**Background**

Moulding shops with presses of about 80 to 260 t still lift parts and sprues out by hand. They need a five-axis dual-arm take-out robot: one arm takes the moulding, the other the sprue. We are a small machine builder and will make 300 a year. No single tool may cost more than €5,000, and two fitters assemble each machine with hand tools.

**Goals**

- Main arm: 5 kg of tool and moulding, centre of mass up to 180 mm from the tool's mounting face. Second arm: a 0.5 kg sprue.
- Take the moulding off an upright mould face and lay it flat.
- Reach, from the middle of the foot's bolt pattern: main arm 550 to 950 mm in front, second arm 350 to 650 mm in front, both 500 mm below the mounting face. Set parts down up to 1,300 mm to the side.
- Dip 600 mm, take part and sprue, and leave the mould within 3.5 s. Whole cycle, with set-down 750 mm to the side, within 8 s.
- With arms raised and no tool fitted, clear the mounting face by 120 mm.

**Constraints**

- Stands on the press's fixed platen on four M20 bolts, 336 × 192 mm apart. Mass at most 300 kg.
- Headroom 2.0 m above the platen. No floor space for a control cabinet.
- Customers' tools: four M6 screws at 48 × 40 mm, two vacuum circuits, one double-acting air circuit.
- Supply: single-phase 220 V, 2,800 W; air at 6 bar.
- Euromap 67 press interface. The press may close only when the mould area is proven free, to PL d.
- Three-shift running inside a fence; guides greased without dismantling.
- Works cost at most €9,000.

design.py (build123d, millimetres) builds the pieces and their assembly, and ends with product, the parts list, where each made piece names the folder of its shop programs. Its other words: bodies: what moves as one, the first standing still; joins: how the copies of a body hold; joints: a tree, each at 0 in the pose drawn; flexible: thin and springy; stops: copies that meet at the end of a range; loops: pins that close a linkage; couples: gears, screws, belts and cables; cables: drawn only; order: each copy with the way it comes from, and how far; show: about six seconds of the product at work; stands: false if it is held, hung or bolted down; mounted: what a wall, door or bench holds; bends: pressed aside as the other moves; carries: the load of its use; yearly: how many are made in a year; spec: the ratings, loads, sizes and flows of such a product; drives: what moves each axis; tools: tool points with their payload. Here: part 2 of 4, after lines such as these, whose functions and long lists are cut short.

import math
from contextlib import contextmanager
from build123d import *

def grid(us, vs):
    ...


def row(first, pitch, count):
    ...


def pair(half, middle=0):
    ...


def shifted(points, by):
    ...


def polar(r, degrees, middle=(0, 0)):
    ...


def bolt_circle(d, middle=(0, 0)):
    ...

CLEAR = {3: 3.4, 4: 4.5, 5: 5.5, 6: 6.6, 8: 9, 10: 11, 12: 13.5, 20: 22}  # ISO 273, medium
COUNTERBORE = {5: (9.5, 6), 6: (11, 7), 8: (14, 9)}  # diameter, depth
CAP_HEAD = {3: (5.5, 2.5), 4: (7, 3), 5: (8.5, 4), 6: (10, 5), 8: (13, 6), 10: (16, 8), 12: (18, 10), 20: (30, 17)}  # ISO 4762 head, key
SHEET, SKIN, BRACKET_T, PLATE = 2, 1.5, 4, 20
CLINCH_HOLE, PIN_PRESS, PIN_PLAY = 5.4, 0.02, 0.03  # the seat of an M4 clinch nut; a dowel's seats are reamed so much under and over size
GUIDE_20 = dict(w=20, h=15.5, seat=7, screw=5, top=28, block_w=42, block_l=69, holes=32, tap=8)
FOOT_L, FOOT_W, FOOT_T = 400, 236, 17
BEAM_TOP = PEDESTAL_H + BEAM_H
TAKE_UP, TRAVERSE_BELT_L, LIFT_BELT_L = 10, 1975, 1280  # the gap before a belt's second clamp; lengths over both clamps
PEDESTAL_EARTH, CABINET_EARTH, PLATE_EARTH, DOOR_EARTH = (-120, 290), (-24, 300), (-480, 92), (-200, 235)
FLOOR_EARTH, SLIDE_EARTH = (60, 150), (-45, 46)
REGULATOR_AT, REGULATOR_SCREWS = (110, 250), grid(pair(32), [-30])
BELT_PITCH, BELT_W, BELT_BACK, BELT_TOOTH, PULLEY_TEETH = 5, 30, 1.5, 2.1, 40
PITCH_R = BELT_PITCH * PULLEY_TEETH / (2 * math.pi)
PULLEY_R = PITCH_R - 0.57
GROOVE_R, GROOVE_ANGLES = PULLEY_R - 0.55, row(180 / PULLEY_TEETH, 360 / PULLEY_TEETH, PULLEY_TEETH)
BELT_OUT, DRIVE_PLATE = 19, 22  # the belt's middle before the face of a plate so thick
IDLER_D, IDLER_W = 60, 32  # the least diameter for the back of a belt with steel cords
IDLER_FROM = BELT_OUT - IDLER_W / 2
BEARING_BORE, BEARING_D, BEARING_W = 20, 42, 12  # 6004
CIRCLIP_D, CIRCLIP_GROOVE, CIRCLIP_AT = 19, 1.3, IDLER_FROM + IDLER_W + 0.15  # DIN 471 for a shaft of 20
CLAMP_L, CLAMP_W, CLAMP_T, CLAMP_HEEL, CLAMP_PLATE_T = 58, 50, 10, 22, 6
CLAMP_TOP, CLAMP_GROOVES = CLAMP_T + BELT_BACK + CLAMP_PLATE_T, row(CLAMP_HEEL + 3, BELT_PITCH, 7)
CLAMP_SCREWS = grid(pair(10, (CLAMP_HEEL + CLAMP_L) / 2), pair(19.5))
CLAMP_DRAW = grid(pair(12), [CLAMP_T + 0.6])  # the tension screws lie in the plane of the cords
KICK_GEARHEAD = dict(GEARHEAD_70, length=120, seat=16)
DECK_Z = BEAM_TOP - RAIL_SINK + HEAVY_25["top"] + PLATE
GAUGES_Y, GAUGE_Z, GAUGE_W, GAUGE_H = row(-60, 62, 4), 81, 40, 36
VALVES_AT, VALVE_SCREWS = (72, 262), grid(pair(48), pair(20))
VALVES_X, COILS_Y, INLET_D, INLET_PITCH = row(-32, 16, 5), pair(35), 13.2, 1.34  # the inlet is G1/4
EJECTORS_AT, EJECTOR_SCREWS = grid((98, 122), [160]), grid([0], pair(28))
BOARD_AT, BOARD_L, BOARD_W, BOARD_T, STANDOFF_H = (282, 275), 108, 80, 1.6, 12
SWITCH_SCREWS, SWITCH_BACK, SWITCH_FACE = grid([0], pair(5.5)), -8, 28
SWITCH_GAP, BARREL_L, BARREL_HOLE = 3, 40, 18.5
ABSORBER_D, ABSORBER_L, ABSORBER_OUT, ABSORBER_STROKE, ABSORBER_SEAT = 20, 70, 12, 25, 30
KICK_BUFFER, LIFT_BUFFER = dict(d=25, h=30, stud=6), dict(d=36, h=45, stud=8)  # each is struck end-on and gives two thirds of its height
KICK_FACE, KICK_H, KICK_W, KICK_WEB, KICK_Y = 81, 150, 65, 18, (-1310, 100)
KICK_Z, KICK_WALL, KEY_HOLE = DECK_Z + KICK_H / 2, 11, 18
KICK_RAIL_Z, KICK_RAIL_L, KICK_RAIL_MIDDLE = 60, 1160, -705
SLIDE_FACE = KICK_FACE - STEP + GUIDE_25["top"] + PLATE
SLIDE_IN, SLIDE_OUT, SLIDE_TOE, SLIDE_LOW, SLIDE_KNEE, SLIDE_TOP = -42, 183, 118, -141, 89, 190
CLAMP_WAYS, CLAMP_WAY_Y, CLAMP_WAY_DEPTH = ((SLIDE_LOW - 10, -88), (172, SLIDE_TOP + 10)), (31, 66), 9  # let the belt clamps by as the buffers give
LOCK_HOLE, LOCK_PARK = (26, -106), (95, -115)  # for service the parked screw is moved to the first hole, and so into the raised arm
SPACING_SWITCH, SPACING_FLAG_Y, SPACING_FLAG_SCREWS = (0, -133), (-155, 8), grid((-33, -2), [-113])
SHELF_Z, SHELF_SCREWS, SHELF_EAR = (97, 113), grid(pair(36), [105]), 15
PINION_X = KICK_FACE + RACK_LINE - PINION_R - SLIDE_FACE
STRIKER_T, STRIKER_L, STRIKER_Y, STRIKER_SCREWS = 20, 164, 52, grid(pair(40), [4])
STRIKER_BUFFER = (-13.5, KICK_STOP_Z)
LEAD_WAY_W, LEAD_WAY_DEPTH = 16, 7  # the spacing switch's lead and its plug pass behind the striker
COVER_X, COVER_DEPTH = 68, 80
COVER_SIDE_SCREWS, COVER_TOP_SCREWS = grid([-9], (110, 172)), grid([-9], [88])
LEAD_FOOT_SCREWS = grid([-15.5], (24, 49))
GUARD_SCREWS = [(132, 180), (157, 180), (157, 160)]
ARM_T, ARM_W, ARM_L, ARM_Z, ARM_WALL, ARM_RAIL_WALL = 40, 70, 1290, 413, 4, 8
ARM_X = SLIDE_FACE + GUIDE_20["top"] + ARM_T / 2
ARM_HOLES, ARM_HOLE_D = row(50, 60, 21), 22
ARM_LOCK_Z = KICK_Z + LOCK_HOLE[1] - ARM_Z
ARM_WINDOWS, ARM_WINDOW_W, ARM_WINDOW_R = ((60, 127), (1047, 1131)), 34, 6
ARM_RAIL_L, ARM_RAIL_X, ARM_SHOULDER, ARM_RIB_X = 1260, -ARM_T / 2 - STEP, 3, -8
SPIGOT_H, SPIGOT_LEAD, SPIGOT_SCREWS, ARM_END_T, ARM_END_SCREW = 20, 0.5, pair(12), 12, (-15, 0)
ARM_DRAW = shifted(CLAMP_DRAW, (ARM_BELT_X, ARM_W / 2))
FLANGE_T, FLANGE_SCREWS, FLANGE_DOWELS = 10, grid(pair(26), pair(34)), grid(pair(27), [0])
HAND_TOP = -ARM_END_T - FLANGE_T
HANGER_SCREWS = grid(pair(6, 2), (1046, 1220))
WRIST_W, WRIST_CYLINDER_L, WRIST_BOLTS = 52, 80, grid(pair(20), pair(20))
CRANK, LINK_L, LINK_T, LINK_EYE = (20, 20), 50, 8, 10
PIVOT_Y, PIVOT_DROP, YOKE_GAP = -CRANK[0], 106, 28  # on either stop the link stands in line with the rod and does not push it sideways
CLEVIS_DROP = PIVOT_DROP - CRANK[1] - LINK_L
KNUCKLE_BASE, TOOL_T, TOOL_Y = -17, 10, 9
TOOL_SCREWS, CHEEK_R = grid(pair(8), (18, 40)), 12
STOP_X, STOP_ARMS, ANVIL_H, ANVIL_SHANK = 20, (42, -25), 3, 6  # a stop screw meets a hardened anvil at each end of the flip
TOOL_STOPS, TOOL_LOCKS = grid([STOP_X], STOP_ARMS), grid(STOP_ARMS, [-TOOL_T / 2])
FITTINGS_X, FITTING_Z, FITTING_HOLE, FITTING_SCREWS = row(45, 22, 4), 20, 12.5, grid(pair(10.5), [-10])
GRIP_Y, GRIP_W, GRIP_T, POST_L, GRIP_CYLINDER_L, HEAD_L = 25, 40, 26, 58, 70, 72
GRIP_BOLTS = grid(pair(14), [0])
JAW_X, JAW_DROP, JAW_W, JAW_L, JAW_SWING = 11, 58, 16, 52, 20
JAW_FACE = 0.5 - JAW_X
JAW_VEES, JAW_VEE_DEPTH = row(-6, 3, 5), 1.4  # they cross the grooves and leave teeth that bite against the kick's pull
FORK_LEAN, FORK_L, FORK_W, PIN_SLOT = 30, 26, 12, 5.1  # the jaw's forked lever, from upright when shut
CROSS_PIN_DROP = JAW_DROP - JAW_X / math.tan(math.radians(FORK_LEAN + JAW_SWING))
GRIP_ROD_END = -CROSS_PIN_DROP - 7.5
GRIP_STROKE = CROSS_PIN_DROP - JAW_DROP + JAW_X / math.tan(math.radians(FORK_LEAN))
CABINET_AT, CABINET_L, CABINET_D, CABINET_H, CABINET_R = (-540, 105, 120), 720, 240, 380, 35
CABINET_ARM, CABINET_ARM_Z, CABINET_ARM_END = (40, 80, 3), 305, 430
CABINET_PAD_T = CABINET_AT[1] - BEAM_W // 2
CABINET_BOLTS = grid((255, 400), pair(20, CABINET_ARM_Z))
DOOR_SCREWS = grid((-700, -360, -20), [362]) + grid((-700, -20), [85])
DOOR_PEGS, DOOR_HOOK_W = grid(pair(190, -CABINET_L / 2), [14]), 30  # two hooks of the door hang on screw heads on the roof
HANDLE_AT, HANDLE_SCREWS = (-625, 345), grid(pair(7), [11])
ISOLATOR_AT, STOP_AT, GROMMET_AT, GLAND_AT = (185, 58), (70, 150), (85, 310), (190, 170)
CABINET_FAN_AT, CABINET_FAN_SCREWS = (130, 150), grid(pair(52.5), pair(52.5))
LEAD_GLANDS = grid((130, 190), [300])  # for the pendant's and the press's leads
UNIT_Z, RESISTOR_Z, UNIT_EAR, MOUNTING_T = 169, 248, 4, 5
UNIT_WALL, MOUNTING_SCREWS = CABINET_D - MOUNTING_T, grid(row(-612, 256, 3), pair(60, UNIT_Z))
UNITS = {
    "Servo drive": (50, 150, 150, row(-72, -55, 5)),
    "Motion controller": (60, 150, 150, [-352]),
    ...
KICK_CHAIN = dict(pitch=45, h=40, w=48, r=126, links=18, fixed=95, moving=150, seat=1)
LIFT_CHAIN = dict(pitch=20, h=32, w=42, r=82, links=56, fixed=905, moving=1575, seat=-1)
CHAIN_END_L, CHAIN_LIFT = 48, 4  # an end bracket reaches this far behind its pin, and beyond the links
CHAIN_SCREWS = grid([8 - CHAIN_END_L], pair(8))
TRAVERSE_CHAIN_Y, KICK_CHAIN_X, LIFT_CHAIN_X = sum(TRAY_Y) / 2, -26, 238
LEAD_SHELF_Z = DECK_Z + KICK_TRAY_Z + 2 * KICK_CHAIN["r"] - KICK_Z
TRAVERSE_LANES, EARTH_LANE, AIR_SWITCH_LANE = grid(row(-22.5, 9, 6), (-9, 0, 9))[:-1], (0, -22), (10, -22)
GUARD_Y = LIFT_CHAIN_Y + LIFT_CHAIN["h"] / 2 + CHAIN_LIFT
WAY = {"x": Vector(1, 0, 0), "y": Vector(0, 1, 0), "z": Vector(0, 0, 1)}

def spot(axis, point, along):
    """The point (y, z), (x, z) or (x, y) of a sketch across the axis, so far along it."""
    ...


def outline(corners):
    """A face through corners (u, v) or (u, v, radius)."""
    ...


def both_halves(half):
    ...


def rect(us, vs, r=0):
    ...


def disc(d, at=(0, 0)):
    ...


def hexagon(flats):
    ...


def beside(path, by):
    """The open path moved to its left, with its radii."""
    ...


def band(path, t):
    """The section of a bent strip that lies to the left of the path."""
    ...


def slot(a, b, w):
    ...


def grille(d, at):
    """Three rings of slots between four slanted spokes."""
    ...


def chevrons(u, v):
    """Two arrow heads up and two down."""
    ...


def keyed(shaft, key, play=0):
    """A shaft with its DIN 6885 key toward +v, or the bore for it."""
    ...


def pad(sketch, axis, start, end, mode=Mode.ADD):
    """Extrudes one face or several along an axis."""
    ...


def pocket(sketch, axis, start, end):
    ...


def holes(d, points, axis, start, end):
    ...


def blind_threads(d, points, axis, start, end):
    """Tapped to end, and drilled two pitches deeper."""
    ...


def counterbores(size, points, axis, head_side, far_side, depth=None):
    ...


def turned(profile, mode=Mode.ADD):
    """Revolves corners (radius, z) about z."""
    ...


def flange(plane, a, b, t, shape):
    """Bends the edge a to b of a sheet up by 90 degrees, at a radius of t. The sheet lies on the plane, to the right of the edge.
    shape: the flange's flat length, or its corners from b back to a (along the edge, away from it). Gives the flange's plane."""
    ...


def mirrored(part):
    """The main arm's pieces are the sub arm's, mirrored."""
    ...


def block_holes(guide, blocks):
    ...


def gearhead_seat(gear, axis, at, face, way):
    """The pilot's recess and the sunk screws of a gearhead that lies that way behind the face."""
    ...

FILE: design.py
def make_spacing_flag():
    """Reaches from the sub slide's back to the main slide's switch, which stops both kicks 35 before their buffers meet."""
    back, z = -DRIVE_PLATE, SPACING_SWITCH[1] + SWITCH_FACE + SWITCH_GAP + SHEET
    with BuildPart() as p:
        pad(band([(back, z - 21), (back, z, 2 * SHEET), (back - 24, z)], SHEET), "y", *SPACING_FLAG_Y)
        pocket(rect((back - 3 * SHEET, back), (z - 21, z)), "y", SPACING_FLAG_Y[0], SLIDE_IN + 2)
        holes(CLEAR[4], SPACING_FLAG_SCREWS, "x", back, back - SHEET)
    return p.part


def make_motor_shelf():
    """Carries the upright kick gearhead; the pinion's axis is its origin. It is screwed from behind, so it comes off with the arm in place."""
    t, reach = KICK_GEARHEAD["seat"], -PLATE - PINION_X
    ear = reach - SHELF_EAR
    half = [(-35, 30, 10), (32, 30, 20), (48, 22, 20), (ear, 22, 8), (ear, 42, 2), (reach, 42)]
    with BuildPart() as p:
        pad(outline(half + [(x, -y, *r) for x, y, *r in half[::-1]]), "z", -t, 0)
        gearhead_seat(KICK_GEARHEAD, "z", (0, 0), -t, 1)
        pocket(rect((-35, 0), pair(8)), "z", -t, 6 - t)  # lets a key to the pinion's set screw
        holes(CLEAR[6], shifted(SHELF_SCREWS, (0, -SHELF_Z[1])), "x", ear, reach)
    return p.part


def make_striker():
    """On the slide's back: it carries a buffer at each end, and on the main slide it damps the home switch."""
    with BuildPart() as p:
        pad(rect(pair(STRIKER_L / 2), (-22, 29), 3), "x", -STRIKER_T, 0)
        pocket(rect(pair(LEAD_WAY_W / 2), pair(KICK_RAIL_Z)), "x", -LEAD_WAY_DEPTH, 0)
        blind_threads(6, STRIKER_SCREWS, "x", 0, -14)
        for end, way in zip(pair(STRIKER_L / 2), (1, -1)):
            blind_threads(KICK_BUFFER["stud"], [STRIKER_BUFFER], "y", end, end + way * 11)
    return p.part


def make_sub_cover():
    """Its outer face is x = 0."""
    face = Plane((0, 0, 0), (0, 0, 1), (-1, 0, 0))  # (z, y), with the sheet toward the slide
    toe, knee, top = (Vector(z, y) for z, y, _ in beside([(SLIDE_LOW, SLIDE_TOE), (SLIDE_KNEE, SLIDE_OUT), (SLIDE_TOP - SHEET, SLIDE_OUT)], -SHEET))
    slant = (knee - toe).normalized()
    folds = [(toe, knee - slant), (knee + (1, 0), top - (1, 0)), (top - (0, 1), Vector(top.X, 74))]
    with BuildPart() as p:
        corners = [(c.X, c.Y) for fold in folds for c in fold] + [(top.X - 4, 74), (top.X - 4, 50, 3), (toe.X, 50, 3)]
        extrude(face * outline(corners), SHEET, dir=face.z_dir)
        for a, b in folds:
            flange(face, a, b, SHEET, COVER_DEPTH)
        pocket(grille(76, (118, 132)), "x", -SHEET, 0)
        holes(CLEAR[4], GUARD_SCREWS, "x", -SHEET, 0)
        holes(CLEAR[5], shifted(COVER_SIDE_SCREWS, (-COVER_X, 0)), "y", SLIDE_OUT, SLIDE_OUT + SHEET)
        holes(CLEAR[5], shifted(COVER_TOP_SCREWS, (-COVER_X, 0)), "z", SLIDE_TOP, SLIDE_TOP + SHEET)
    return p.part


def make_main_cover():
    return mirrored(make_sub_cover())


def make_sub_lead_bracket():
    """Reaches from the slide plate's top back to the moving end of the kick chain; its long foot stiffens it against the chain's pull.
    The arm's tubes pass through its window, and its nose keeps them off the belt."""
    t, x, y, top, nose = BRACKET_T, -126, 65, 276, 50
    low, foot, toe = LEAD_SHELF_Z + t, SLIDE_TOP + 2 * t, -CLAMP_WAY_DEPTH
    high, sole = top - low - t, 100 + toe
    with BuildPart() as p:
        pad(outline([(x + t, low + t), (-100, low + t), (-100, foot), (toe, foot), (toe, foot + 2), (nose, foot + 2, 5), (nose, foot + 36, 10),
                     (0, top, 10), (x + t, top)]), "y", y - t, y)
        flange(Plane.XZ.offset(-y), (toe, foot), (-100, foot), t, [(sole, 22, t), (40, 22, t), (24, 42, t), (0, 42, t)])
        cheek = flange(Plane((0, y - t, 0), (0, 0, 1), (0, 1, 0)), (top, x + t), (low + t, x + t), t, [(high, 14), (high + t, 14), (high + t, 94), (0, 94, t)])
        pad(band([(x - 58, LEAD_SHELF_Z - t), (x, LEAD_SHELF_Z - t, 2 * t), (x, low)], t), "y", cheek.origin.Y + 14, cheek.origin.Y + 94)
        pocket([slot((u, low + 16), (u, top - 14), 5) for u in row(x + 32, 26, 2)], "y", y - t, y)
        pocket(rect((-46, -6), (foot + 8, foot + 48), 8), "y", y - t, y)
        holes(9, grid((84, 106, 128), (low + 16, top - 14)) + [(150, top - 14)], "x", x - t, x)
        holes(CLEAR[5], LEAD_FOOT_SCREWS + [SLIDE_EARTH], "z", SLIDE_TOP, SLIDE_TOP + t)
        holes(4, [(KICK_CHAIN_X - SLIDE_FACE + across, KICK_CHAIN["moving"] + along) for along, across in CHAIN_SCREWS], "z", LEAD_SHELF_Z - t, LEAD_SHELF_Z)
    return p.part


def make_main_lead_bracket():
    return mirrored(make_sub_lead_bracket())


def shield(length):
    """The six-sided flange beside a lift chain."""
    return [(length, 30, 6), (length - 55, 54, 20), (55, 54, 20), (0, 30, 6)]


def chain_slot(x, pin):
    """Takes the screws of a lift chain's end bracket."""
    return slot(*grid(pair(13, x), [pin + CHAIN_SCREWS[0][0]]), CLEAR[4])


def make_sub_chain_guard():
    """Holds the fixed end of the lift chain; it is screwed to the cover's face at x = 0."""
    (low, top), out, t, chain = (131, 327), 69, BRACKET_T, LIFT_CHAIN_X - SLIDE_FACE - COVER_X
    bend, wall, through = 2 * t, Plane.XZ.offset(-GUARD_Y - t), ("y", GUARD_Y, GUARD_Y + t)
    with BuildPart() as p:
        pad(outline([(50, low), (out - bend, low), (out - bend, top), (0, top, 10), (0, 201), (12, 201), (12, 196), (bend, 196), (bend, 152), (24, 152)]), *through)
        flange(wall, (out - bend, top), (out - bend, low), t, shield(top - low))
        flange(wall, (bend, 152), (bend, 196), t, [(44, 42, t), (20, 42, t), (20, 30, t), (0, 15, t)])
        pocket(chevrons(GUARD_Y - 30, (low + top) / 2), "x", out - t, out)
        pocket([slot((x, z), (50, z), 6) for x, z in ((34, 162), (22, 206), (22, 292))], *through)
        pocket(chain_slot(chain, LIFT_CHAIN["fixed"] - KICK_Z), *through)
        holes(4, GUARD_SCREWS, "x", 0, t)
    return p.part


def make_main_chain_guard():
    return mirrored(make_sub_chain_guard())


# ---------------------------------------------------------------- arms
ARM_ROOM = (ARM_RAIL_WALL - ARM_T / 2, ARM_T / 2 - ARM_WALL)


def arm_section():
    """A tube with a land and a shoulder for the rail, and behind them a rib for the rail's and the end plates' screws."""
    rail, crest = GUIDE_20["w"] / 2, ARM_RAIL_X - ARM_SHOULDER
    seat = outline([(0, -rail), (ARM_RAIL_X, -rail), (ARM_RAIL_X, rail), (crest, rail), (crest, rail + 4), (0, rail + 4)])
    room = rect(ARM_ROOM, pair(ARM_W / 2 - ARM_WALL), 0.5) - rect((-ARM_T / 2, ARM_RIB_X), pair(7), 2)
    return (rect(pair(ARM_T / 2), pair(ARM_W / 2), 3) + seat - room).face()


def make_arm_beam():
    with BuildPart() as p:
        pad(arm_section(), "z", 0, ARM_L)
        holes(ARM_HOLE_D, grid([0], ARM_HOLES), "y", -ARM_W / 2, ARM_WALL + 1 - ARM_W / 2)
        holes(ARM_HOLE_D, grid([0], ARM_HOLES), "y", ARM_W / 2, ARM_W / 2 - ARM_WALL - 1)
        holes(4, HANGER_SCREWS, "y", *pair(ARM_W / 2))
        holes(5, grid([0], ARM_HOLES), "x", ARM_RAIL_X, 0)
        pocket([rect(pair(ARM_WINDOW_W / 2), zs, ARM_WINDOW_R) for zs in ARM_WINDOWS], "x", 0, ARM_T / 2)
        pocket([slot((y, ARM_LOCK_Z - 3), (y, ARM_LOCK_Z + 3), 8.6) for y in pair(LOCK_HOLE[0])], "x", -ARM_T / 2, ARM_RIB_X)  # for the locking screw of either slide
        holes(CLEAR[6], grid(SPIGOT_SCREWS, (SPIGOT_H / 2, ARM_L - SPIGOT_H / 2)), "x", 0, ARM_T / 2)
        for end, way in ((0, 1), (ARM_L, -1)):
            blind_threads(8, [ARM_END_SCREW], "z", end, end + way * 20)
    return p.part


def arm_end(plan, way):
    """An end plate with a spigot that points into the arm. Its tail meets the slide's buffer, and its ear holds the belt clamp."""
    with BuildPart() as p:
        pad(outline(plan + [(-8, 55, 4), (-50, 55, 4), (-77, -4, 10), (-77, -40, 10)]), "z", 0, -way * ARM_END_T)
        pad(rect((ARM_RIB_X + 0.3, ARM_ROOM[1]), pair(ARM_W / 2 - ARM_WALL - 0.2), 4), "z", 0, way * SPIGOT_H)
        chamfer(p.faces().sort_by(Axis.Z)[-(way > 0)].edges(), SPIGOT_LEAD)
        blind_threads(6, grid(SPIGOT_SCREWS, [way * SPIGOT_H / 2]), "x", ARM_ROOM[1], ARM_ROOM[1] - 18)
        holes(CLEAR[6], ARM_DRAW, "z", 0, -way * ARM_END_T)
        holes(CLEAR[8], [ARM_END_SCREW], "z", 0, -way * ARM_END_T)
    return p.part


def make_sub_arm_foot():
    with BuildPart() as p:
        add(arm_end([(32, -40, 4), (32, 40, 4)], 1))
        holes(6, FLANGE_SCREWS, "z", 0, -ARM_END_T)
        holes(5 + PIN_PLAY, FLANGE_DOWELS, "z", 0, -ARM_END_T)
    return p.part


def make_main_arm_foot():
    return mirrored(make_sub_arm_foot())


def hand_flange(bolts):
    """Carries wrist or gripper. It is screwed to the arm's foot from below, so the hand comes off while the arm hangs on its belt."""
    through = ("z", -ARM_END_T, HAND_TOP)
    with BuildPart() as p:
        pad(rect(pair(32), pair(40), 4), *through)
        counterbores(5, bolts, *through)
        holes(CLEAR[6], FLANGE_SCREWS, *through)
        holes(5 - PIN_PRESS, FLANGE_DOWELS, *through)
        holes(COUNTERBORE[8][0], [ARM_END_SCREW], *through)
    return p.part


def make_wrist_flange():
    return hand_flange(WRIST_BOLTS)


def make_gripper_flange():
    return hand_flange(shifted(GRIP_BOLTS, (0, GRIP_Y)))


def make_sub_arm_cap():
    return arm_end([(20, -35, 3), (20, 38, 3)], -1)


def make_main_arm_cap():
    return mirrored(make_sub_arm_cap())


def make_sub_chain_hanger():
    """Holds the moving end of the lift chain, on the arm's inner face."""
    (low, top), out, y = (1037, 1241), 88, -ARM_W / 2
    wall, through = Plane((0, y - SHEET, 0), (0, 0, 1), (0, 1, 0)), ("y", y - SHEET, y)
    with BuildPart() as p:
        pad(outline([(-14, low, 5), (out - 2 * SHEET, low), (out - 2 * SHEET, top), (-14, top, 5)]), *through)
        flange(wall, (low, out - 2 * SHEET), (top, out - 2 * SHEET), SHEET, shield(top - low))
        pocket(chevrons(y + 28, (low + top) / 2), "x", out - SHEET, out)
        pocket([slot((38, z), (76, z), 6) for z in (1073, 1161, 1207)], *through)
        holes(CLEAR[4], HANGER_SCREWS, *through)
        pocket(chain_slot(LIFT_CHAIN_X - ARM_X, LIFT_CHAIN["moving"] - ARM_Z), *through)
    return p.part


def make_main_chain_hanger():
    return mirrored(make_sub_chain_hanger())


# ---------------------------------------------------------------- wrist and gripper
def make_wrist_yoke():
    half, low, nose, lug = WRIST_W / 2, -PIVOT_DROP - CHEEK_R, PIVOT_Y - CHEEK_R, PIVOT_Y + STOP_ARMS[0]
    front = [(-half, 0), (-half, -60, 10), (nose, -72, 10), (nose, low, CHEEK_R)]
    with BuildPart() as p:
        pad(outline(front + [(lug + 8, low, 2), (lug + 8, -78, 10), (half, -66, 10), (half, 0)]), "x", *pair(half))
        pocket(rect(pair(YOKE_GAP / 2), (low - 20, -20), 8), "y", *pair(WRIST_W))
        holes(25, [(0, 0)], "z", 0, -30)
        blind_threads(5, WRIST_BOLTS, "z", 0, -17)
        holes(10 - PIN_PRESS, [(PIVOT_Y, -PIVOT_DROP)], "x", *pair(half))
        holes(CLEAR[8], shifted([CRANK], (PIVOT_Y, -PIVOT_DROP)), "x", *pair(half))  # lets the crank pin in
        holes(ANVIL_SHANK - PIN_PRESS, [(STOP_X, lug)], "z", low, low + 10)
        holes(ANVIL_SHANK - PIN_PRESS, [(STOP_X, -PIVOT_DROP - STOP_ARMS[1])], "y", nose, nose + 10)
        blind_threads(4, FITTING_SCREWS, "x", half, half - 8)
    return p.part


def make_wrist_knuckle():
    half = YOKE_GAP / 2 - 0.15
    with BuildPart() as p:
        pad(outline([(-12, KNUCKLE_BASE), (50, KNUCKLE_BASE), (50, 29, 8), (10, 29, 8), (-12, 5, 6)]), "x", *pair(half))
        pocket(rect(pair(LINK_T / 2 + 0.3), (8, 30)), "y", -13, 51)
        holes(12, [(0, 0)], "x", *pair(half))
        holes(8 - PIN_PRESS, [CRANK], "x", *pair(half))
        blind_threads(5, TOOL_SCREWS, "z", KNUCKLE_BASE, KNUCKLE_BASE + 10)
    return p.part


def make_wrist_link():
    with BuildPart() as p:
        pad(slot((0, 0), (0, LINK_L), 16), "x", *pair(LINK_T / 2))
        holes(LINK_EYE, grid([0], (0, LINK_L)), "x", *pair(LINK_T / 2))
    return p.part


def make_tool_plate():
    with BuildPart() as p:
        pad(rect(pair(32), pair(41, TOOL_Y), 3), "z", -TOOL_T, 0)
        counterbores(5, TOOL_SCREWS, "z", -TOOL_T, 0)
        holes(8, TOOL_STOPS, "z", -TOOL_T, 0)  # stop screws square the tool at both ends of the flip
        holes(4, TOOL_LOCKS, "x", STOP_X, 32)
        holes(6, grid(pair(24), pair(20, TOOL_Y)), "z", -TOOL_T, 0)  # for the suction tool
    return p.part


def make_fitting_bracket():
    x = WRIST_W / 2
    with BuildPart() as p:
        pad(band([(FITTINGS_X[-1] + 14, FITTING_Z), (x, FITTING_Z, 2 * BRACKET_T), (x, -18)], BRACKET_T), "y", *pair(16))
        holes(FITTING_HOLE, grid(FITTINGS_X, [0]), "z", FITTING_Z - BRACKET_T, FITTING_Z)
        holes(CLEAR[4], FITTING_SCREWS, "x", x, x + BRACKET_T)
    return p.part


def make_gripper_post():
    with BuildPart() as p:
        pad(rect(pair(GRIP_W / 2), (-POST_L, 0)), "y", *pair(GRIP_T / 2))
        holes(CLEAR[6], GRIP_BOLTS, "z", 0, -POST_L)
    return p.part


def make_gripper_head():
    half = GRIP_W / 2
    with BuildPart() as p:
        pad(outline([(-half, 0), (-half, -HEAD_L, 12), (half, -HEAD_L, 12), (half, 0)]), "y", *pair(GRIP_T / 2))
        pocket(rect(pair(JAW_W / 2 + 0.15), (-HEAD_L - 10, -12), 3.5), "x", *pair(half))
        holes(9, [(0, 0)], "z", 0, -13)
        holes(CLEAR[5], GRIP_BOLTS, "z", 0, -13)
        holes(5 - PIN_PRESS, grid(pair(JAW_X), [-JAW_DROP]), "y", *pair(GRIP_T / 2))
        holes(CLEAR[4], grid(pair(JAW_X), (-22, -40)) + [(0, -31)], "y", *pair(GRIP_T / 2))
        pocket(slot((0, -CROSS_PIN_DROP - 0.5), (0, GRIP_STROKE - CROSS_PIN_DROP + 0.5), PIN_SLOT), "y", *pair(GRIP_T / 2))  # guides the cross pin
    return p.part


def make_gripper_jaw():
    """As it stands when shut, about its pivot; its forked lever takes the rod's cross pin."""
    face, lever = JAW_FACE, 90 + FORK_LEAN
    with BuildPart() as p:
        pad(outline([(6, 6, 5.5), (-5.5, 6, 5.5), (-5.5, -22, 6), (face, -28, 1), (face, -JAW_L, 1), (-1, -JAW_L, 3), (6, -20, 20)]), "y", *pair(JAW_W / 2))
        prongs = [(*polar(FORK_W / 2, lever + side, polar(FORK_L, lever)), 2) for side in (-90, 90)]
        pad(outline([(6, -10), (6, 3, 6), *prongs, (-5.5, -2.5, 6), (-5.5, -10)]), "y", 2.7, JAW_W / 2)
        pocket(slot(polar(13.5, lever), polar(FORK_L + 4, lever), PIN_SLOT), "y", *pair(JAW_W / 2))
        holes(6, grid([face - 2.3], row(-33, -5, 4)), "y", *pair(JAW_W / 2))
        pocket([outline([(face + JAW_VEE_DEPTH, y), (face, y + JAW_VEE_DEPTH), (face, y - JAW_VEE_DEPTH)]) for y in JAW_VEES], "z", -JAW_L, -22)
        holes(5 + PIN_PLAY, [(0, 0)], "y", *pair(JAW_W / 2))
    return p.part


# ---------------------------------------------------------------- drive cabinet
CABINET_EDGE = [(-CABINET_L, CABINET_H), (-CABINET_L, 0, CABINET_R), (0, 0, CABINET_R), (0, CABINET_H)]


def unit_places(name):
    return [Pos(x, UNIT_WALL, RESISTOR_Z) * Rot(0, -90, 0) if name == "Braking resistor" else Pos(x, UNIT_WALL, UNIT_Z) for x in UNITS[name][3]]


def unit_screws(name):
    ears = [(at * Pos(0, 0, z)).position for at in unit_places(name) for z in pair(UNITS[name][2] / 2 + 8)]
    return [(ear.X, ear.Z) for ear in ears]


def make_cabinet_shell():
    with BuildPart() as p:
        pad(band(CABINET_EDGE, SKIN), "y", 0, CABINET_D)
        near, far = ("x", -SKIN, 0), ("x", -CABINET_L, SKIN - CABINET_L)
        pocket(rect((-5, CABINET_ARM[0] + 0.3), pair(CABINET_ARM[1] / 2 + 0.3, CABINET_ARM_Z)), *near)
        pocket(rect(pair(2.5, CABINET_D), pair(2.5, CABINET_H)), "x", -CABINET_L, 0)
        holes(22.5, [ISOLATOR_AT, STOP_AT, GLAND_AT], *near)
        holes(76, [GROMMET_AT], *near)
        pocket([slot((150, z), (220, z), 6) for z in row(230, 14, 9)], *near)
        holes(22.5, LEAD_GLANDS, *far)
        pocket(grille(112, CABINET_FAN_AT), *far)
        holes(CLEAR[4], shifted(CABINET_FAN_SCREWS, CABINET_FAN_AT), *far)
    return p.part


def make_cabinet_back():
    """Back wall and roof in one; the wall's inner face is y = 0."""
    with BuildPart() as p:
        top = CABINET_H - SHEET
        pad(outline([(-CABINET_L, top), *CABINET_EDGE[1:3], (0, top)]), "y", 0, SHEET)
        flange(Plane.XZ.offset(-SHEET), (-CABINET_L, top), (0, top), SHEET, [(CABINET_L, CABINET_D - SHEET), (0, CABINET_D - SHEET)])
        holes(CLEAR[5], MOUNTING_SCREWS + [CABINET_EARTH, PLATE_EARTH], "y", 0, SHEET)
        holes(CLINCH_HOLE, shifted(DOOR_PEGS, (0, -CABINET_D)), "z", CABINET_H, CABINET_H + SHEET)
    return p.part


def make_mounting_plate():
    """Zinc-plated and unpainted, so that it earths the units screwed to it"""
    with BuildPart() as p:
        through = ("y", 0, MOUNTING_T)
        pad(rect((-675, -47), pair(92, UNIT_Z), 5), *through)
        holes(4, MOUNTING_SCREWS + [s for name in UNITS for s in unit_screws(name)], *through)
        holes(CLEAR[5], [PLATE_EARTH], *through)
    return p.part


def make_cabinet_frame():
    with BuildPart() as p:
        pad(outline([(-CABINET_L, CABINET_H + SHEET), *CABINET_EDGE[1:3], (0, CABINET_H + SHEET)]), "y", -SHEET, 0)
        pocket(outline([(-685, 75, 8), (-35, 75, 8), (-35, 350, 8), (-590, 350, 5), (-600, 368, 5), (-685, 368, 8)]), "y", -SHEET, 0)
        pocket([rect(pair(DOOR_HOOK_W / 2 + 2, x), pair(3, CABINET_H + SHEET), 1) for x, _ in DOOR_PEGS], "y", -SHEET, 0)
        holes(CLINCH_HOLE, DOOR_SCREWS, "y", -SHEET, 0)
    return p.part


def make_cabinet_door():
    with BuildPart() as p:
        pad(rect((2 - CABINET_L, -2), (60, CABINET_H), 16), "y", -SHEET, 0)
        for x, y in DOOR_PEGS:
            flange(Plane((0, -SHEET, 0), (0, 0, 1), (0, 1, 0)), *grid([CABINET_H], pair(DOOR_HOOK_W / 2, x))[::-1], SHEET, y + 10)
        holes(8.5, shifted(DOOR_PEGS, (0, SHEET)), "z", CABINET_H + SHEET, CABINET_H + 2 * SHEET)
        holes(CLEAR[4], DOOR_SCREWS + shifted(HANDLE_SCREWS, HANDLE_AT), "y", -SHEET, 0)
        holes(CLEAR[5], [DOOR_EARTH], "y", -SHEET, 0)
    return p.part


def make_cabinet_arm():
    w, h, wall = CABINET_ARM
    with BuildPart() as p:
        pad(rect((0, w), pair(h / 2), 2 * wall), "x", SKIN - CABINET_L, CABINET_ARM_END)
        pocket(rect((wall, w - wall), pair(h / 2 - wall), wall), "x", -CABINET_L, CABINET_ARM_END)
        holes(CLEAR[10], shifted(CABINET_BOLTS, (0, -CABINET_ARM_Z)), "y", 0, wall)
        holes(18, shifted(CABINET_BOLTS, (0, -CABINET_ARM_Z)), "y", w - wall, w)  # let the heads through
    return p.part


def make_cabinet_pad():
    with BuildPart() as p:
        pad(rect((230, CABINET_ARM_END - 5), pair(40, CABINET_ARM_Z), 5), "y", -CABINET_PAD_T, 0)
        holes(CLEAR[10], CABINET_BOLTS, "y", -CABINET_PAD_T, 0)
    return p.part


# ---------------------------------------------------------------- bought parts
def make_cap_screw(d, length):
    head, key = CAP_HEAD[d]
    with BuildPart() as p:
        turned([(0, -length), (d / 2 - 0.4, -length), (d / 2, 0.4 - length), (d / 2, 0), (head / 2, 0), (head / 2, 0.9 * d), (head / 2 - 0.1 * d, d), (0, d)])
        pocket(hexagon(key), "z", 0.45 * d, d)
    return p.part


def make_platen_bolt():
    return make_cap_screw(20, FOOT_T)  # ends where it enters the press's platen


def make_locking_screw(length):
    """Threaded up to its head."""
    with BuildPart() as p:
        pad(disc(8), "z", -length, 0)
        pad(hexagon(13), "z", 0, 5.3)
    return p.part


def make_button_screw(d, length):
    with BuildPart() as p:
        turned([(0, -length), (d / 2, -length), (d / 2, 0), (0.95 * d, 0), (0.95 * d, 0.1 * d), (0.7 * d, 0.38 * d), (0.42 * d, 0.55 * d), (0, 0.55 * d)])
        pocket(hexagon(0.625 * d), "z", 0.2 * d, d)
    return p.part


def make_set_screw(d, length):
    with BuildPart() as p:
        turned([(0, -length), (0.38 * d, -length), (d / 2, 0.12 * d - length), (d / 2, 0), (0, 0)])
        pocket(hexagon(d / 2), "z", -2, 0)
    return p.part


def make_clinch_nut():
    with BuildPart() as p:
        turned([(2, -0.9), (CLINCH_HOLE / 2, -0.9), (CLINCH_HOLE / 2, 0), (3.95, 0), (3.95, 2), (2, 2)])
    return p.part


def make_circlip():
    with BuildPart() as p:
        pad((disc(22.6, (0, -0.8)) - disc(CIRCLIP_D) - rect(pair(1), (0, 14))).face(), "z", 0, 1.2)
    return p.part


def make_round(d, length, bore=0):
    """A pin, bush or bearing ring."""
    with BuildPart() as p:
        turned([(bore / 2, 0), (d / 2, 0), (d / 2, length), (bore / 2, length)])
        chamfer(p.edges().filter_by(GeomType.CIRCLE), 0.3)
    return p.part


def make_nut(d, flats, height):
    with BuildPart() as p:
        pad(hexagon(flats), "z", 0, height)
        holes(d, [(0, 0)], "z", 0, height)
    return p.part


def rail_section(guide, play=0):
    w, h = guide["w"] / 2 + play, guide["h"]
    side = [(w, 0), (w, h - 11), (w - 2.5, h - 8.5), (w - 2.5, h - 6), (w, h - 3.5), (w, h - 2), (w - 2, h + play)]
    return outline(both_halves(side))


def make_rail(guide, length, screws):
    with BuildPart() as p:
        pad(rail_section(guide), "x", *pair(length / 2))
        counterbores(guide["screw"], grid(screws, [0]), "z", guide["h"], 0, guide["h"] - guide["seat"])
    return p.part


def make_guide_block(guide):
    w, length, top = guide["block_w"] / 2, guide["block_l"] / 2, guide["top"]
    with BuildPart() as p:
        pad(rect(pair(w), (6, top), 1), "x", *pair(length - 11))
        pad(rect(pair(w - 1), (6.5, top - 1), 2), "x", *pair(length))  # ball returns and wipers
        pad(disc(6, (0, top - 6.5)), "x", length, length + 5)  # grease nipple
        pocket(rail_section(guide, 0.04), "x", *pair(length))
        holes(guide["screw"], block_holes(guide, [(0, 0)]), "z", top, top - guide["tap"])
    return p.part


def chamfered_square(size, corner):
    h = size / 2
    return outline([(h, corner - h), (h, h - corner), (h - corner, h), (corner - h, h), (-h, h - corner), (-h, corner - h), (corner - h, -h), (h - corner, -h)])


def make_gearhead(gear, motor):
    """Ring gear and motor adapter; the output flange is z = 0."""
    size, end = gear["size"], -gear["length"]
    with BuildPart() as p:
        r, pilot = size / 2, gear["pilot"] / 2 - 0.02
        turned([(0, 3), (pilot - 0.5, 3), (pilot, 2.5), (pilot, 0), (r, 0), (r, -30), (r - 2, -32), (r - 2, end + 42), (r, end + 40), (r, end + 30), (0, end + 30)])
        pad(chamfered_square(size, 3), "z", end, end + 30)
        neck = gear["shaft"] / 2 + 2.55
        turned([(0, 3), (neck, 3), (neck, -34.9), (r - 9, -34.9), (r - 9, -66), (17.05, -66), (17.05, end + 4), (motor["pilot"] / 2, end + 4), (motor["pilot"] / 2, end), (0, end)], Mode.SUBTRACT)
        holes(gear["screw"], bolt_circle(gear["circle"]), "z", 0, -13)
        holes(motor["screw"], bolt_circle(motor["circle"]), "z", end, end + 13)
        for side in (-r, r):  # plugs over the coupling
            holes(14, [(-8, end + 16)], "x", side, side * 0.92)
    return p.part


def make_gearhead_output(gear):
    """Planet carrier and keyed shaft."""
    with BuildPart() as p:
        pad(disc(gear["size"] - 20), "z", -60, -35)
        pad(disc(gear["shaft"] + 5), "z", -35, gear["shoulder"])
        pad(keyed(gear["shaft"] - 0.02, gear["key"]), "z", gear["shoulder"], gear["reach"])
        holes(12.4, [(0, 0)], "z", -60, -42)
    return p.part


def make_gearhead_input(gear, motor):
    end = -gear["length"]
    with BuildPart() as p:
        pad(disc(34), "z", end + 5, -66)
        pad(disc(12), "z", -66, -42.2)
        pocket(keyed(motor["shaft"], motor["key"], 0.1), "z", end, end + motor["reach"])
    return p.part


def motor_sockets(motor, length):
    """Where the power lead and the encoder lead plug in."""
    return [(0, motor["size"] / 2 + 14, z) for z in (45 - length, 14 - length)]


def make_motor(motor, length):
    """Stator case with its encoder cover; the flange is z = 0."""
    size = motor["size"]
    with BuildPart() as p:
        pad(chamfered_square(size, 3), "z", -motor["flange"], 0)
        pad(disc(motor["pilot"] - 0.04), "z", 0, 3)
        pad(chamfered_square(size, 9), "z", 26 - length, -motor["flange"])
        pad(chamfered_square(size - 3, 9), "z", -length, 26 - length)
        pocket([slot(a, b, 12) for a, b in zip(bolt_circle(motor["circle"]), bolt_circle(2 * size))], "z", -length, -motor["flange"])
        holes(CLEAR[motor["screw"]], bolt_circle(motor["circle"]), "z", -motor["flange"], 0)
        for _, y, z in motor_sockets(motor, length):
            pad(rect(pair(11), pair(9, z), 2), "y", size / 2 - 3, y)
        holes(motor["shaft"] + 1.1, [(0, 0)], "z", 14 - length, 3)
        holes(size * 0.55 + 1, [(0, 0)], "z", 39.9 - length, -14.9)
    return p.part


def make_rotor(motor, length):
    with BuildPart() as p:
        pad(disc(motor["shaft"] + 1), "z", 15 - length, 5)
        pad(disc(motor["size"] * 0.55), "z", 40 - length, -15)
        pad(keyed(motor["shaft"], motor["key"]), "z", 5, motor["reach"])
    return p.part


def make_pulley(gear):
    """Its boss lies against the shaft's shoulder."""
    half, rim, boss = BELT_W / 2 + 0.5, BELT_W / 2 + 2, gear["shoulder"] - gear["seat"] - BELT_OUT
    with BuildPart() as p:
        pad(disc(2 * PULLEY_R), "z", *pair(half))
        holes(3.3, [polar(GROOVE_R, a) for a in GROOVE_ANGLES], "z", *pair(half))
        for side in (-1, 1):
            pad(disc(69), "z", side * half, side * rim)
        pad(disc(gear["shaft"] + 16), "z", boss, -rim)
        pocket(keyed(gear["shaft"], gear["key"], 0.3), "z", boss, rim)
        holes(5, [(0, 0)], "y", 0, 35)
    return p.part

def make_belt(length):
    """The straight run, along x, teeth down from z = 0."""
    tooth = [(-1.5, 0), (-0.9, -BELT_TOOTH), (0.9, -BELT_TOOTH), (1.5, 0)]
    with BuildPart() as p:
        first, end = CLAMP_GROOVES[0], CLAMP_HEEL + 1
        teeth = [c for x in range(first, length - first + 1, BELT_PITCH) for c in shifted(tooth, (x, 0))]
        pad(outline([(end, 0), *teeth, (length - end, 0), (length - end, BELT_BACK), (end, BELT_BACK)]), "y", *pair(BELT_W / 2))
    return p.part


def make_belt_loop(idlers):
    """The stretch of belt that lies round idlers and pulley and travels with them."""
    r = IDLER_D / 2
    leaves = [math.degrees(math.atan2(v, u) + way * math.acos((PULLEY_R + BELT_BACK + r) / math.hypot(u, v))) for way, (u, v) in zip((-1, 1), idlers)]
    edges, ends = [], []
    for on_pulley, on_idler in ((PULLEY_R, r + BELT_BACK), (PULLEY_R + BELT_BACK, r)):
        sides = [[polar(on_pulley, a), *(polar(on_idler, (a - math.copysign(180, a)) * part, at) for part in (1, 0.5, 0))] for a, at in zip(leaves, idlers)]
        edges.append(Edge.make_three_point_arc(sides[0][0], (-on_pulley, 0), sides[1][0]))
        edges += [e for side in sides for e in (Edge.make_line(*side[:2]), Edge.make_three_point_arc(*side[1:]))]
        ends.append([side[3] for side in sides])
    with BuildPart() as p:
        pad(Face(Wire(edges + [Edge.make_line(a, b) for a, b in zip(*ends)])), "z", *pair(BELT_W / 2))
        pad([disc(3.1, polar(GROOVE_R, a)) for a in GROOVE_ANGLES if leaves[1] < a < 360 + leaves[0]], "z", *pair(BELT_W / 2))
        pocket(rect((idlers[0][0] + r, idlers[0][0] + IDLER_D), pair(2 * IDLER_D)), "z", *pair(BELT_W / 2))
    return p.part


def make_buffer(size):
    """A block of cellular polyurethane, bonded to a steel plate with a stud; one solid"""
    with BuildPart() as p:
        turned([(0, -10), (size["stud"] / 2, -10), (size["stud"] / 2, 0), (size["d"] / 2, 0), (size["d"] / 2, size["h"], 2), (0, size["h"])])
    return p.part


def make_shock_absorber():
    """Its front, z = 0, is the dead stop."""
    with BuildPart() as p:
        turned([(0, -ABSORBER_L), (ABSORBER_D / 2, -ABSORBER_L), (ABSORBER_D / 2, 0), (4, 0), (4, -ABSORBER_STROKE - 20), (0, -ABSORBER_STROKE - 20)])
    return p.part


def make_anvil():
    with BuildPart() as p:
        turned([(0, -8), (ANVIL_SHANK / 2 - 0.6, -8), (ANVIL_SHANK / 2, -7), (ANVIL_SHANK / 2, 0), (5, 0), (5, ANVIL_H, 0.5), (0, ANVIL_H)])
    return p.part


def chain_bend(chain):
    """How far beyond the fixed pin the bend begins."""
    return (chain["links"] * chain["pitch"] - math.pi * chain["r"] + chain["moving"] - chain["fixed"]) / 2


def chain_frame(chain, s):
    """The place and heading of a drag chain, so far along it from its fixed pin."""
    bend, r = chain_bend(chain), chain["r"]
    turn = min(max((s - bend) / r, 0), math.pi)
    return Pos(min(s, bend) - max(s - bend - math.pi * r, 0), 0, r) * Rot(0, -math.degrees(turn), 0) * Pos(0, 0, -r)


def chain_shoe(half, floor, rim):
    """The section of an end bracket."""
    way = math.copysign(1, rim - floor)
    return band([(-way * half, rim), (-way * half, floor), (way * half, floor), (way * half, rim)], SKIN)


def make_drag_chain(chain):
    pitch, h, half, top = chain["pitch"], chain["h"], chain["w"] / 2, 2 * chain["r"]
    bend, end, gape = chain_bend(chain), chain["moving"] - chain["fixed"], pitch * h / 4 / chain["r"]
    cheek = (disc(h - 1, (-pitch / 2, 0)) + rect(pair(pitch / 2 - gape - 1), pair(h / 2)) - disc(h + 3, (pitch / 2, 0)) - disc(pitch / 5, (-pitch / 2, 0))).faces().sort_by(SortBy.AREA)[-1]
    rungs = [rect(pair(pitch / 2 - 2), (-h / 2, 2.5 - h / 2)), rect(pair(pitch / 2 - gape - 1.5), (h / 2 - 2.5, h / 2))]
    with BuildPart() as link:
        pad(rungs, "y", *pair(half - 0.5))
        for side in (-1, 1):
            pad(cheek, "y", side * (half - 1), side * half)
    with BuildPart() as p:
        rim = [(0, 2 - h / 2), (bend + (top + h) / 2 - 2, 2 - h / 2, (top + h) / 2 - 2)]
        spine = band(rim + [(rim[1][0], top + h / 2 - 2, rim[1][2]), (end - CHAIN_END_L, top + h / 2 - 2)], h - 4)
        for side in (-1, 1):
            pad(spine, "y", side * (half - 6), side * (half - 1))
        floor = top - chain["seat"] * (h / 2 + CHAIN_LIFT)
        pad(chain_shoe(half, floor, top + chain["seat"] * h / 2), "x", end - CHAIN_END_L, end - 4)
        holes(CLEAR[4], shifted(CHAIN_SCREWS, (end, 0)), "z", floor, top)
        add([chain_frame(chain, s) * link.part for s in row(pitch / 2, pitch, chain["links"])])
    return p.part


def make_chain_end(chain):
    """The fixed end bracket, round the chain's first pin."""
    with BuildPart() as p:
        floor = -chain["h"] / 2 - CHAIN_LIFT
        pad(chain_shoe(chain["w"] / 2 + SKIN + 0.3, floor, chain["h"] / 2), "x", -CHAIN_END_L, 12)
        holes(CLEAR[4], CHAIN_SCREWS, "z", floor, 0)
        holes(chain["pitch"] / 5, [(0, 0)], "y", *pair(chain["w"]))
    return p.part


def make_wrist_cylinder():
    """Compact cylinder; the rod leaves the face z = 0 downward."""
    with BuildPart() as p:
        pad(rect(pair(WRIST_W / 2), pair(WRIST_W / 2), 3), "z", 0, WRIST_CYLINDER_L)
        pocket([rect(pair(2, x), pair(3, y)) for x, y in grid(pair(11), pair(WRIST_W / 2))], "z", 0, WRIST_CYLINDER_L)  # grooves of the reed switches
        holes(CLEAR[5], WRIST_BOLTS, "z", 0, WRIST_CYLINDER_L)
        holes(40, [(0, 0)], "z", 15, 73)  # the flip ends 1 short of each cover, deep in the air cushions
        holes(16.1, [(0, 0)], "z", 0, 16)
        pad([disc(12, (0, z)) for z in (12, 68)], "y", WRIST_W / 2, WRIST_W / 2 + 12)  # flow controls
    return p.part


def make_wrist_rod():
    with BuildPart() as p:
        pad(disc(39.9), "z", 56, 72)
        pad(disc(16), "z", -10, 56)
        pad(rect(pair(8), pair(8)), "z", -CLEVIS_DROP - 9, -10)
        pocket(rect(pair(LINK_T / 2 + 0.1), (-60, 12 - CLEVIS_DROP)), "y", *pair(8))
        holes(8 - PIN_PRESS, [(0, -CLEVIS_DROP)], "x", *pair(8))
    return p.part


def make_gripper_cylinder():
    with BuildPart() as p:
        pad(rect(pair(GRIP_W / 2), pair(GRIP_T / 2), 2), "z", 0, GRIP_CYLINDER_L)
        holes(20, [(0, 0)], "z", 30, 50)
        holes(8.1, [(0, 0)], "z", 0, 30)
        holes(5, GRIP_BOLTS, "z", 0, 14)
        holes(5, GRIP_BOLTS, "z", GRIP_CYLINDER_L, GRIP_CYLINDER_L - 14)
        pad([disc(11, (0, z)) for z in (20, 52)], "x", GRIP_W / 2, GRIP_W / 2 + 12)
    return p.part


def make_gripper_rod():
    """A set screw in its end holds the cross pin."""
    with BuildPart() as p:
        pad(disc(19.9), "z", 30, 40)
        pad(disc(8), "z", GRIP_ROD_END, 30)
        pocket([rect(pair(5), (side * 2.5, side * 5)) for side in (-1, 1)], "z", GRIP_ROD_END, 16 - CROSS_PIN_DROP)
        holes(5 + PIN_PLAY, [(0, -CROSS_PIN_DROP)], "y", *pair(4))
        holes(3, [(0, 0)], "z", GRIP_ROD_END, -CROSS_PIN_DROP)
    return p.part


def make_bulkhead_fitting():
    with BuildPart() as p:
        turned([(2, 18), (5.5, 18), (5.5, 15), (6, 14), (6, -18), (4, -18), (4, -34), (2, -34)])
        pad(hexagon(17), "z", 0, 5)
        holes(4, [(0, 0)], "z", 0, 5)
    return p.part


def make_block_switch():
    with BuildPart() as p:
        pad(rect((SWITCH_BACK, SWITCH_FACE), pair(9), 1.5), "z", 0, 18)
        holes(CLEAR[3], SWITCH_SCREWS, "z", 0, 18)
    return p.part


def make_barrel_switch():
    with BuildPart() as p:
        pad(disc(18), "z", -BARREL_L, 0)
    return p.part


def make_valve_manifold():
    with BuildPart() as p:
        pad(rect(pair(54), pair(28), 2), "z", 0, 20)
        for x in VALVES_X:
            pad(rect(pair(7.5, x), pair(22)), "z", 20, 46)
            pad([rect(pair(7, x), pair(13, y), 2) for y in COILS_Y], "z", 22, 54)
        holes(CLEAR[4], VALVE_SCREWS, "z", 0, 20)
        holes(INLET_D, [(0, 10)], "y", -28, -17)
    return p.part


def make_check_valve():
    with BuildPart() as p:
        turned([(3, -8), (INLET_D / 2, -8), (INLET_D / 2, 0), (7, 0), (7, 26), (3, 26)])
        pad((hexagon(17) - disc(6)).face(), "z", 0, 12)
    return p.part


def make_ejector():
    with BuildPart() as p:
        pad(rect(pair(9), pair(34), 2), "z", 0, 20)
        pad([disc(14, (0, y)) for y in pair(11)], "z", 20, 42)
        holes(CLEAR[3], EJECTOR_SCREWS, "z", 0, 20)
    return p.part


def make_standoff():
    with BuildPart() as p:
        pad(hexagon(5.5), "z", 0, STANDOFF_H)
        pad(disc(3), "z", -5, 0)
        holes(3, [(0, 0)], "z", STANDOFF_H - 7, STANDOFF_H)
    return p.part


def make_pressure_switch():
    """Snaps into its window from the front at z = 0."""
    w, h = GAUGE_W / 2, GAUGE_H / 2
    with BuildPart() as p:
        pad(rect(pair(w - 0.15), pair(h - 0.15)), "z", -30, 0)
        pad(rect(pair(w + 3), pair(h + 3), 3), "z", 0, 4)
        pad([outline([(side * (w - 1), -SKIN - 0.05), (side * (w + 0.5), -SKIN - 0.05), (side * (w - 1), -14)]) for side in (-1, 1)], "y", *pair(5))
        pocket([rect((side * (w - 2.8), side * (w - 1.4)), (-22, -0.5)) for side in (-1, 1)], "y", *pair(h))
        pocket(rect(pair(15), (-2, 14), 1), "z", 3, 4)
        pad([disc(6, (x, -11)) for x in row(-11, 11, 3)], "z", 4, 5)
    return p.part


def make_panel_part(profile, behind=30):
    """A part for a panel hole of 22.5, with an M22 thread; corners (radius, z) of what stands before the panel."""
    with BuildPart() as p:
        turned([(0, -behind), (11, -behind), (11, 0), *profile, (0, profile[-1][1])])
    return p.part


def make_beacon():
    return make_panel_part([(35, 0), (35, 10), (33, 10), (31, 36, 12)], 16)


def make_stop_button():
    return make_panel_part([(15, 0), (15, 10), (9, 10), (9, 18), (20, 18), (20, 30, 8)], 45)


def make_isolator():
    with BuildPart() as p:
        add(make_panel_part([(32, 0), (32, 10, 3), (22, 10), (22, 18, 2)], 60))
        pad(rect(pair(6), pair(26), 4), "z", 10, 36)
    return p.part


def make_cable_gland():
    with BuildPart() as p:
        add(make_panel_part([(14, 0), (14, 6), (12, 6), (12, 26, 5)], 12))
        holes(11, [(0, 0)], "z", -12, 26)
    return p.part


def make_grommet():
    """A rubber plate that grips each cable in a hole of its own."""
    with BuildPart() as p:
        turned([(0, 3), (42, 3, 2), (42, 0), (38, 0), (38, -SKIN), (40, -SKIN), (40, -4, 1.5), (0, -4)])
        holes(7, TRAVERSE_LANES[:-1] + [EARTH_LANE, AIR_SWITCH_LANE], "z", -4, 3)
    return p.part


def make_cabinet_unit(name):
    w, d, h, _ = UNITS[name]
    with BuildPart() as p:
        pad(rect(pair(w / 2), pair(h / 2), 2), "y", -d, 0)
        pad(rect(pair(min(w / 2 - 3, 20)), pair(h / 2 + 15), 3), "y", -UNIT_EAR, 0)
        holes(CLEAR[4], grid([0], pair(h / 2 + 8)), "y", -UNIT_EAR, 0)
        pocket([rect(pair(w / 2 - 8), pair(h / 10, z), 1) for z in pair(h / 4)], "y", -d, 6 - d)  # sockets
    return p.part


def make_cabinet_fan():
    with BuildPart() as p:
        pad(rect(pair(60), pair(60), 6), "z", 0, 25)
        pocket(grille(112, (0, 0)), "z", 0, 25)
        holes(4, CABINET_FAN_SCREWS, "z", 0, 25)
    return p.part


def make_door_handle():
    with BuildPart() as p:
        pad(slot((0, -16), (0, 16), 34), "y", -24, 0)
        fillet(p.faces().sort_by(Axis.Y)[0].edges(), 6)
        holes(4, HANDLE_SCREWS, "y", -9, 0)
    return p.part


def make_air_regulator():
    with BuildPart() as p:
        turned([(0, -110), (19, -110, 12), (19, -20), (15, 20), (15, 62, 4), (0, 62)])
        pad(rect(pair(22), pair(24), 3), "z", -20, 20)
        pad(rect(pair(40), (-40, 12), 3), "y", -27, -24)
        pad(disc(38), "y", 24, 42)
        pad(rect((-62, 46), pair(20), 3), "z", -18, 18)
        pad([disc(30, (-43, 0)), rect(pair(9, 35), pair(12), 2)], "z", 18, 52)  # the dump valve's knob, and the pressure switch
        holes(7, [(-43, 42)], "y", *pair(20))  # for a padlock
        holes(CLEAR[5], REGULATOR_SCREWS, "y", -27, -24)
    return p.part


# ---------------------------------------------------------------- the robot, in the order of its assembly
PLACES, BODIES, STEPS = {}, {"frame": []}, [[]]
JOINS, JOINTS, STOPS, COUPLES, LOOPS, BENDS, MOTORS, CHAINS = [], [], [], [], [], [], {}, {}


def toward(way, frame=Location()):
    """A direction of the frame, such as "-y", in the robot's axes."""
    return [round(c, 6) + 0 for c in (frame * Pos(WAY[way[1]] * int(way[0] + "1"))).position - frame.position]


def point(frame):
    return [round(c, 4) for c in frame.position]


def facing(at, z, x=None):
    return Plane(origin=at, x_dir=x and toward(x), z_dir=toward(z)).location


def place(piece, body, where):
    names = []
    for at in where if isinstance(where, list) else [where]:
        PLACES.setdefault(piece, []).append(at)
        names.append(f"{piece}-{len(PLACES[piece])}")
    BODIES.setdefault(body, []).extend(names)
    return names


def step(names, way=None, travel=40, **how):
    STEPS[-1].append({"put": names, **({"from": toward(way) if isinstance(way, str) else way, "travel": travel} if way else {}), **how})
    return names


def put(piece, body, where, way=None, travel=40, **how):
    return step(place(piece, body, where), way, travel, **how)


@contextmanager
def bench(name, way=None, travel=40, **how):
    """A group that is built aside and then put in."""
    STEPS.append([])
    yield
    steps = STEPS.pop()
    STEPS[-1].append({"group": name, "steps": steps})
    step(["@" + name], way, travel, **how)


def screw(piece, body, frame, way, points, seat):
    """Screws, or other round parts, that come from that way and bear at seat."""
    length = piece.rpartition("x")[2]
    return put(piece, body, [frame * facing(spot(way[1], p, seat), way) for p in points], toward(way, frame), int(length) + 4 if length.isdigit() else 30)


def join(these, those, how):
    JOINS.extend([a, b, how] for a in these for b in those)


def joint(name, kind, on, moves, frame, way, **more):
    JOINTS.append({"name": name, "type": kind, "on": on, "moves": moves, "at": point(frame), "axis": toward(way, frame), **more})


def panel_part(piece, body, frame, *nut_path):
    put(piece, body, frame, toward("+z", frame), 70)
    put("Panel nut", body, frame * Pos(0, 0, -SKIN - 5), path=nut_path)


def clinched(piece, body, frame, way, side, points, face, travel=40):
    """A sheet piece that comes from that way, with clinch nuts pressed into one side."""
    with bench(piece.lower(), way, travel):
        sheet = put(piece, body, frame)
        join(put("Clinch nut", body, [frame * facing(spot(side[1], p, face), side) for p in points], side, 6), sheet, "press")
    return sheet


def fit_earth_stud(body, frame, way, at, face, t, piece="Earth stud"):
    """The face under it is masked from the coat."""
    screw(piece, body, frame, way, [at], face)
    screw("Earth nut", body, frame, "+-"[way[0] == "+"] + way[1], [at], face - int(way[0] + "1") * t)


def fit_gearhead(axis, body, kind, gear, frame, phase=0):
    """frame: the output flange, z along the shaft."""
    output, hub = place(f"{kind} output", f"{axis} shaft", frame * Rot(0, 0, phase)), place(f"{kind} input", f"{axis} rotor", frame)
    step(place(kind, body, frame) + output + hub, toward("-z", frame), 80)
    grip = gear["seat"] - gear["screw"]
    screw(f"Cap screw M{gear['screw']}x{16 if grip < 8 else 20}", body, frame, "+z", bolt_circle(gear["circle"]), grip)
    for part in ("shaft", "rotor"):
        joint(f"{axis} {part}", "hinge", body, f"{axis} {part}", frame, "+z")
    return hub + output


def fit_motor(axis, body, kind, motor, frame, ratio, gears):
    """frame: the motor's flange, with the sockets toward y."""
    MOTORS[axis] = step(place(f"{kind} motor", body, frame) + place(f"{kind} rotor", f"{axis} rotor", frame), toward("-z", frame), 50)
    screw(f"Cap screw M{motor['screw']}x20", body, frame, "-z", bolt_circle(motor["circle"]), -motor["flange"])
    COUPLES.append({"follows": f"{axis} rotor", "drive": f"{axis} shaft", "ratio": ratio, "between": gears, "unit": True})


def fit_set_screw(axis, gear, frame, z):
    screw("Set screw", f"{axis} shaft", frame, "+y", [(0, z)], gear["shaft"] / 2 + 0.4 * gear["key"] + 5.99)


def fit_pulley(piece, axis, gear, frame):
    """frame: the gearhead's flange."""
    pulley = put(piece, f"{axis} shaft", frame * Pos(0, 0, gear["seat"] + BELT_OUT), toward("+z", frame), 45)
    fit_set_screw(axis, gear, frame, gear["seat"] + BELT_OUT)
    return pulley


def press_axles(body, frame, seats, plate):
    join(put("Idler axle", body, [frame * Pos(*seat) for seat in seats], toward("-z", frame), 80), plate, "press")


def fit_idlers(axis, body, frame, seats):
    """frame: the plate's face at the pulley's axis, x toward the belt."""
    out, idlers = toward("+z", frame), []
    for k, seat in enumerate(seats, 1):
        name, at = f"{axis} idler {k}", frame * Pos(*seat)
        with bench(name, out, 40):
            idler = put("Idler", name, at * Pos(0, 0, IDLER_FROM))
            for z, way in ((IDLER_FROM, "-z"), (IDLER_FROM + IDLER_W - BEARING_W, "+z")):
                outer = place("Bearing outer ring", name, at * Pos(0, 0, z))
                step(outer + place("Bearing inner ring", body, at * Pos(0, 0, z)), toward(way, frame), 15)
                join(outer, idler, "press")
        put("Circlip", body, at * Pos(0, 0, CIRCLIP_AT), out, 10)
        joint(name, "hinge", body, name, at * Pos(0, 0, BELT_OUT), "+z")
        idlers += idler
    return idlers


def fit_belt(axis, kind, owner, run, length, wall, carrier, wrap, pulley, idlers, feed):
    """run: under the belt's first end, x along it. wall: what the tension screws pass through. wrap: the loop's place.
    feed: how the belt passes along the drive frame's y as the axis moves."""
    ends = [run, run * Pos(length, 0, 0) * Rot(0, 0, 180)]
    put("Belt clamp", owner, ends, toward("+z", run))
    put("Tension nut", owner, [ends[1] * facing(spot("x", p, -TAKE_UP), "+x", "+y") for p in CLAMP_DRAW], toward("+z", run), 30)
    for end, grip in zip(ends, (wall, wall + TAKE_UP)):
        screw(f"Cap screw M6x{5 * round((grip + 13) / 5)}", owner, end, "-x", CLAMP_DRAW, -grip)
    belt, loop = place(f"{kind} belt", owner, run * Pos(0, 0, CLAMP_T)), place(f"{kind} belt loop", carrier, wrap)
    step(belt + loop, in_place="threaded")
    put("Clamp plate", owner, [end * Pos(0, 0, CLAMP_T + BELT_BACK) for end in ends], toward("+z", run), 20)
    on_flag = CLAMP_SCREWS[2:] if kind == "Lift" else []
    if on_flag:
        put("Arm flag", owner, run * Pos(0, 0, CLAMP_TOP + BRACKET_T / 2) * Rot(90 - 90 * feed, 0, 0), "+x", 60)
        screw("Cap screw M5x20", owner, run, "+z", on_flag, CLAMP_TOP + BRACKET_T)
    screw("Cap screw M5x16", owner, ends[0], "+z", [p for p in CLAMP_SCREWS if p not in on_flag], CLAMP_TOP)
    screw("Cap screw M5x16", owner, ends[1], "+z", CLAMP_SCREWS, CLAMP_TOP)
    # The pulley's teeth run along the clamped belt as along a rack; the belt bends on and off the pulley as it turns
    BENDS.append(loop + pulley)
    COUPLES.insert(0, {"follows": f"{axis} shaft", "drive": axis, "ratio": -feed * math.degrees(1 / PITCH_R), "between": pulley + belt})
    for k, idler in enumerate(idlers, 1):
        COUPLES.append({"follows": f"{axis} idler {k}", "drive": axis, "ratio": feed * math.degrees(2 / IDLER_D), "between": [idler] + belt, "friction": True})


def fit_chain(axis, piece, chain, fixed, moving, frame, slotted=(0, 0)):
    """frame: the fixed pin, x along the fixed run, z toward the moving run. slotted: the sheets that have a slot and nuts in place of threads."""
    last = frame * Pos(chain["moving"] - chain["fixed"], 0, 2 * chain["r"]) * Rot(90 - 90 * chain["seat"], 0, 0)
    seat = SKIN - chain["h"] / 2 - CHAIN_LIFT

    def fasten(body, end, t):
        screw(f"Button screw M4x{6 + t}", body, end, "+z", CHAIN_SCREWS, seat)
        if t:
            screw("Chain nut", body, end, "-z", CHAIN_SCREWS, seat - SKIN - t)

    put(f"{axis.split()[-1].title()} chain end", fixed, frame, toward("+z", frame), 20)
    fasten(fixed, frame, slotted[0])
    put(piece, moving, frame, in_place="threaded")
    fasten(moving, last, slotted[1])
    CHAINS[axis] = chain, fixed, moving, frame


ORIGIN, BEAM, DECK, KICK, CABINET = Location(), Pos(0, 0, BEAM_TOP), Pos(0, 0, DECK_Z), Pos(KICK_FACE, 0, KICK_Z), Pos(*CABINET_AT)
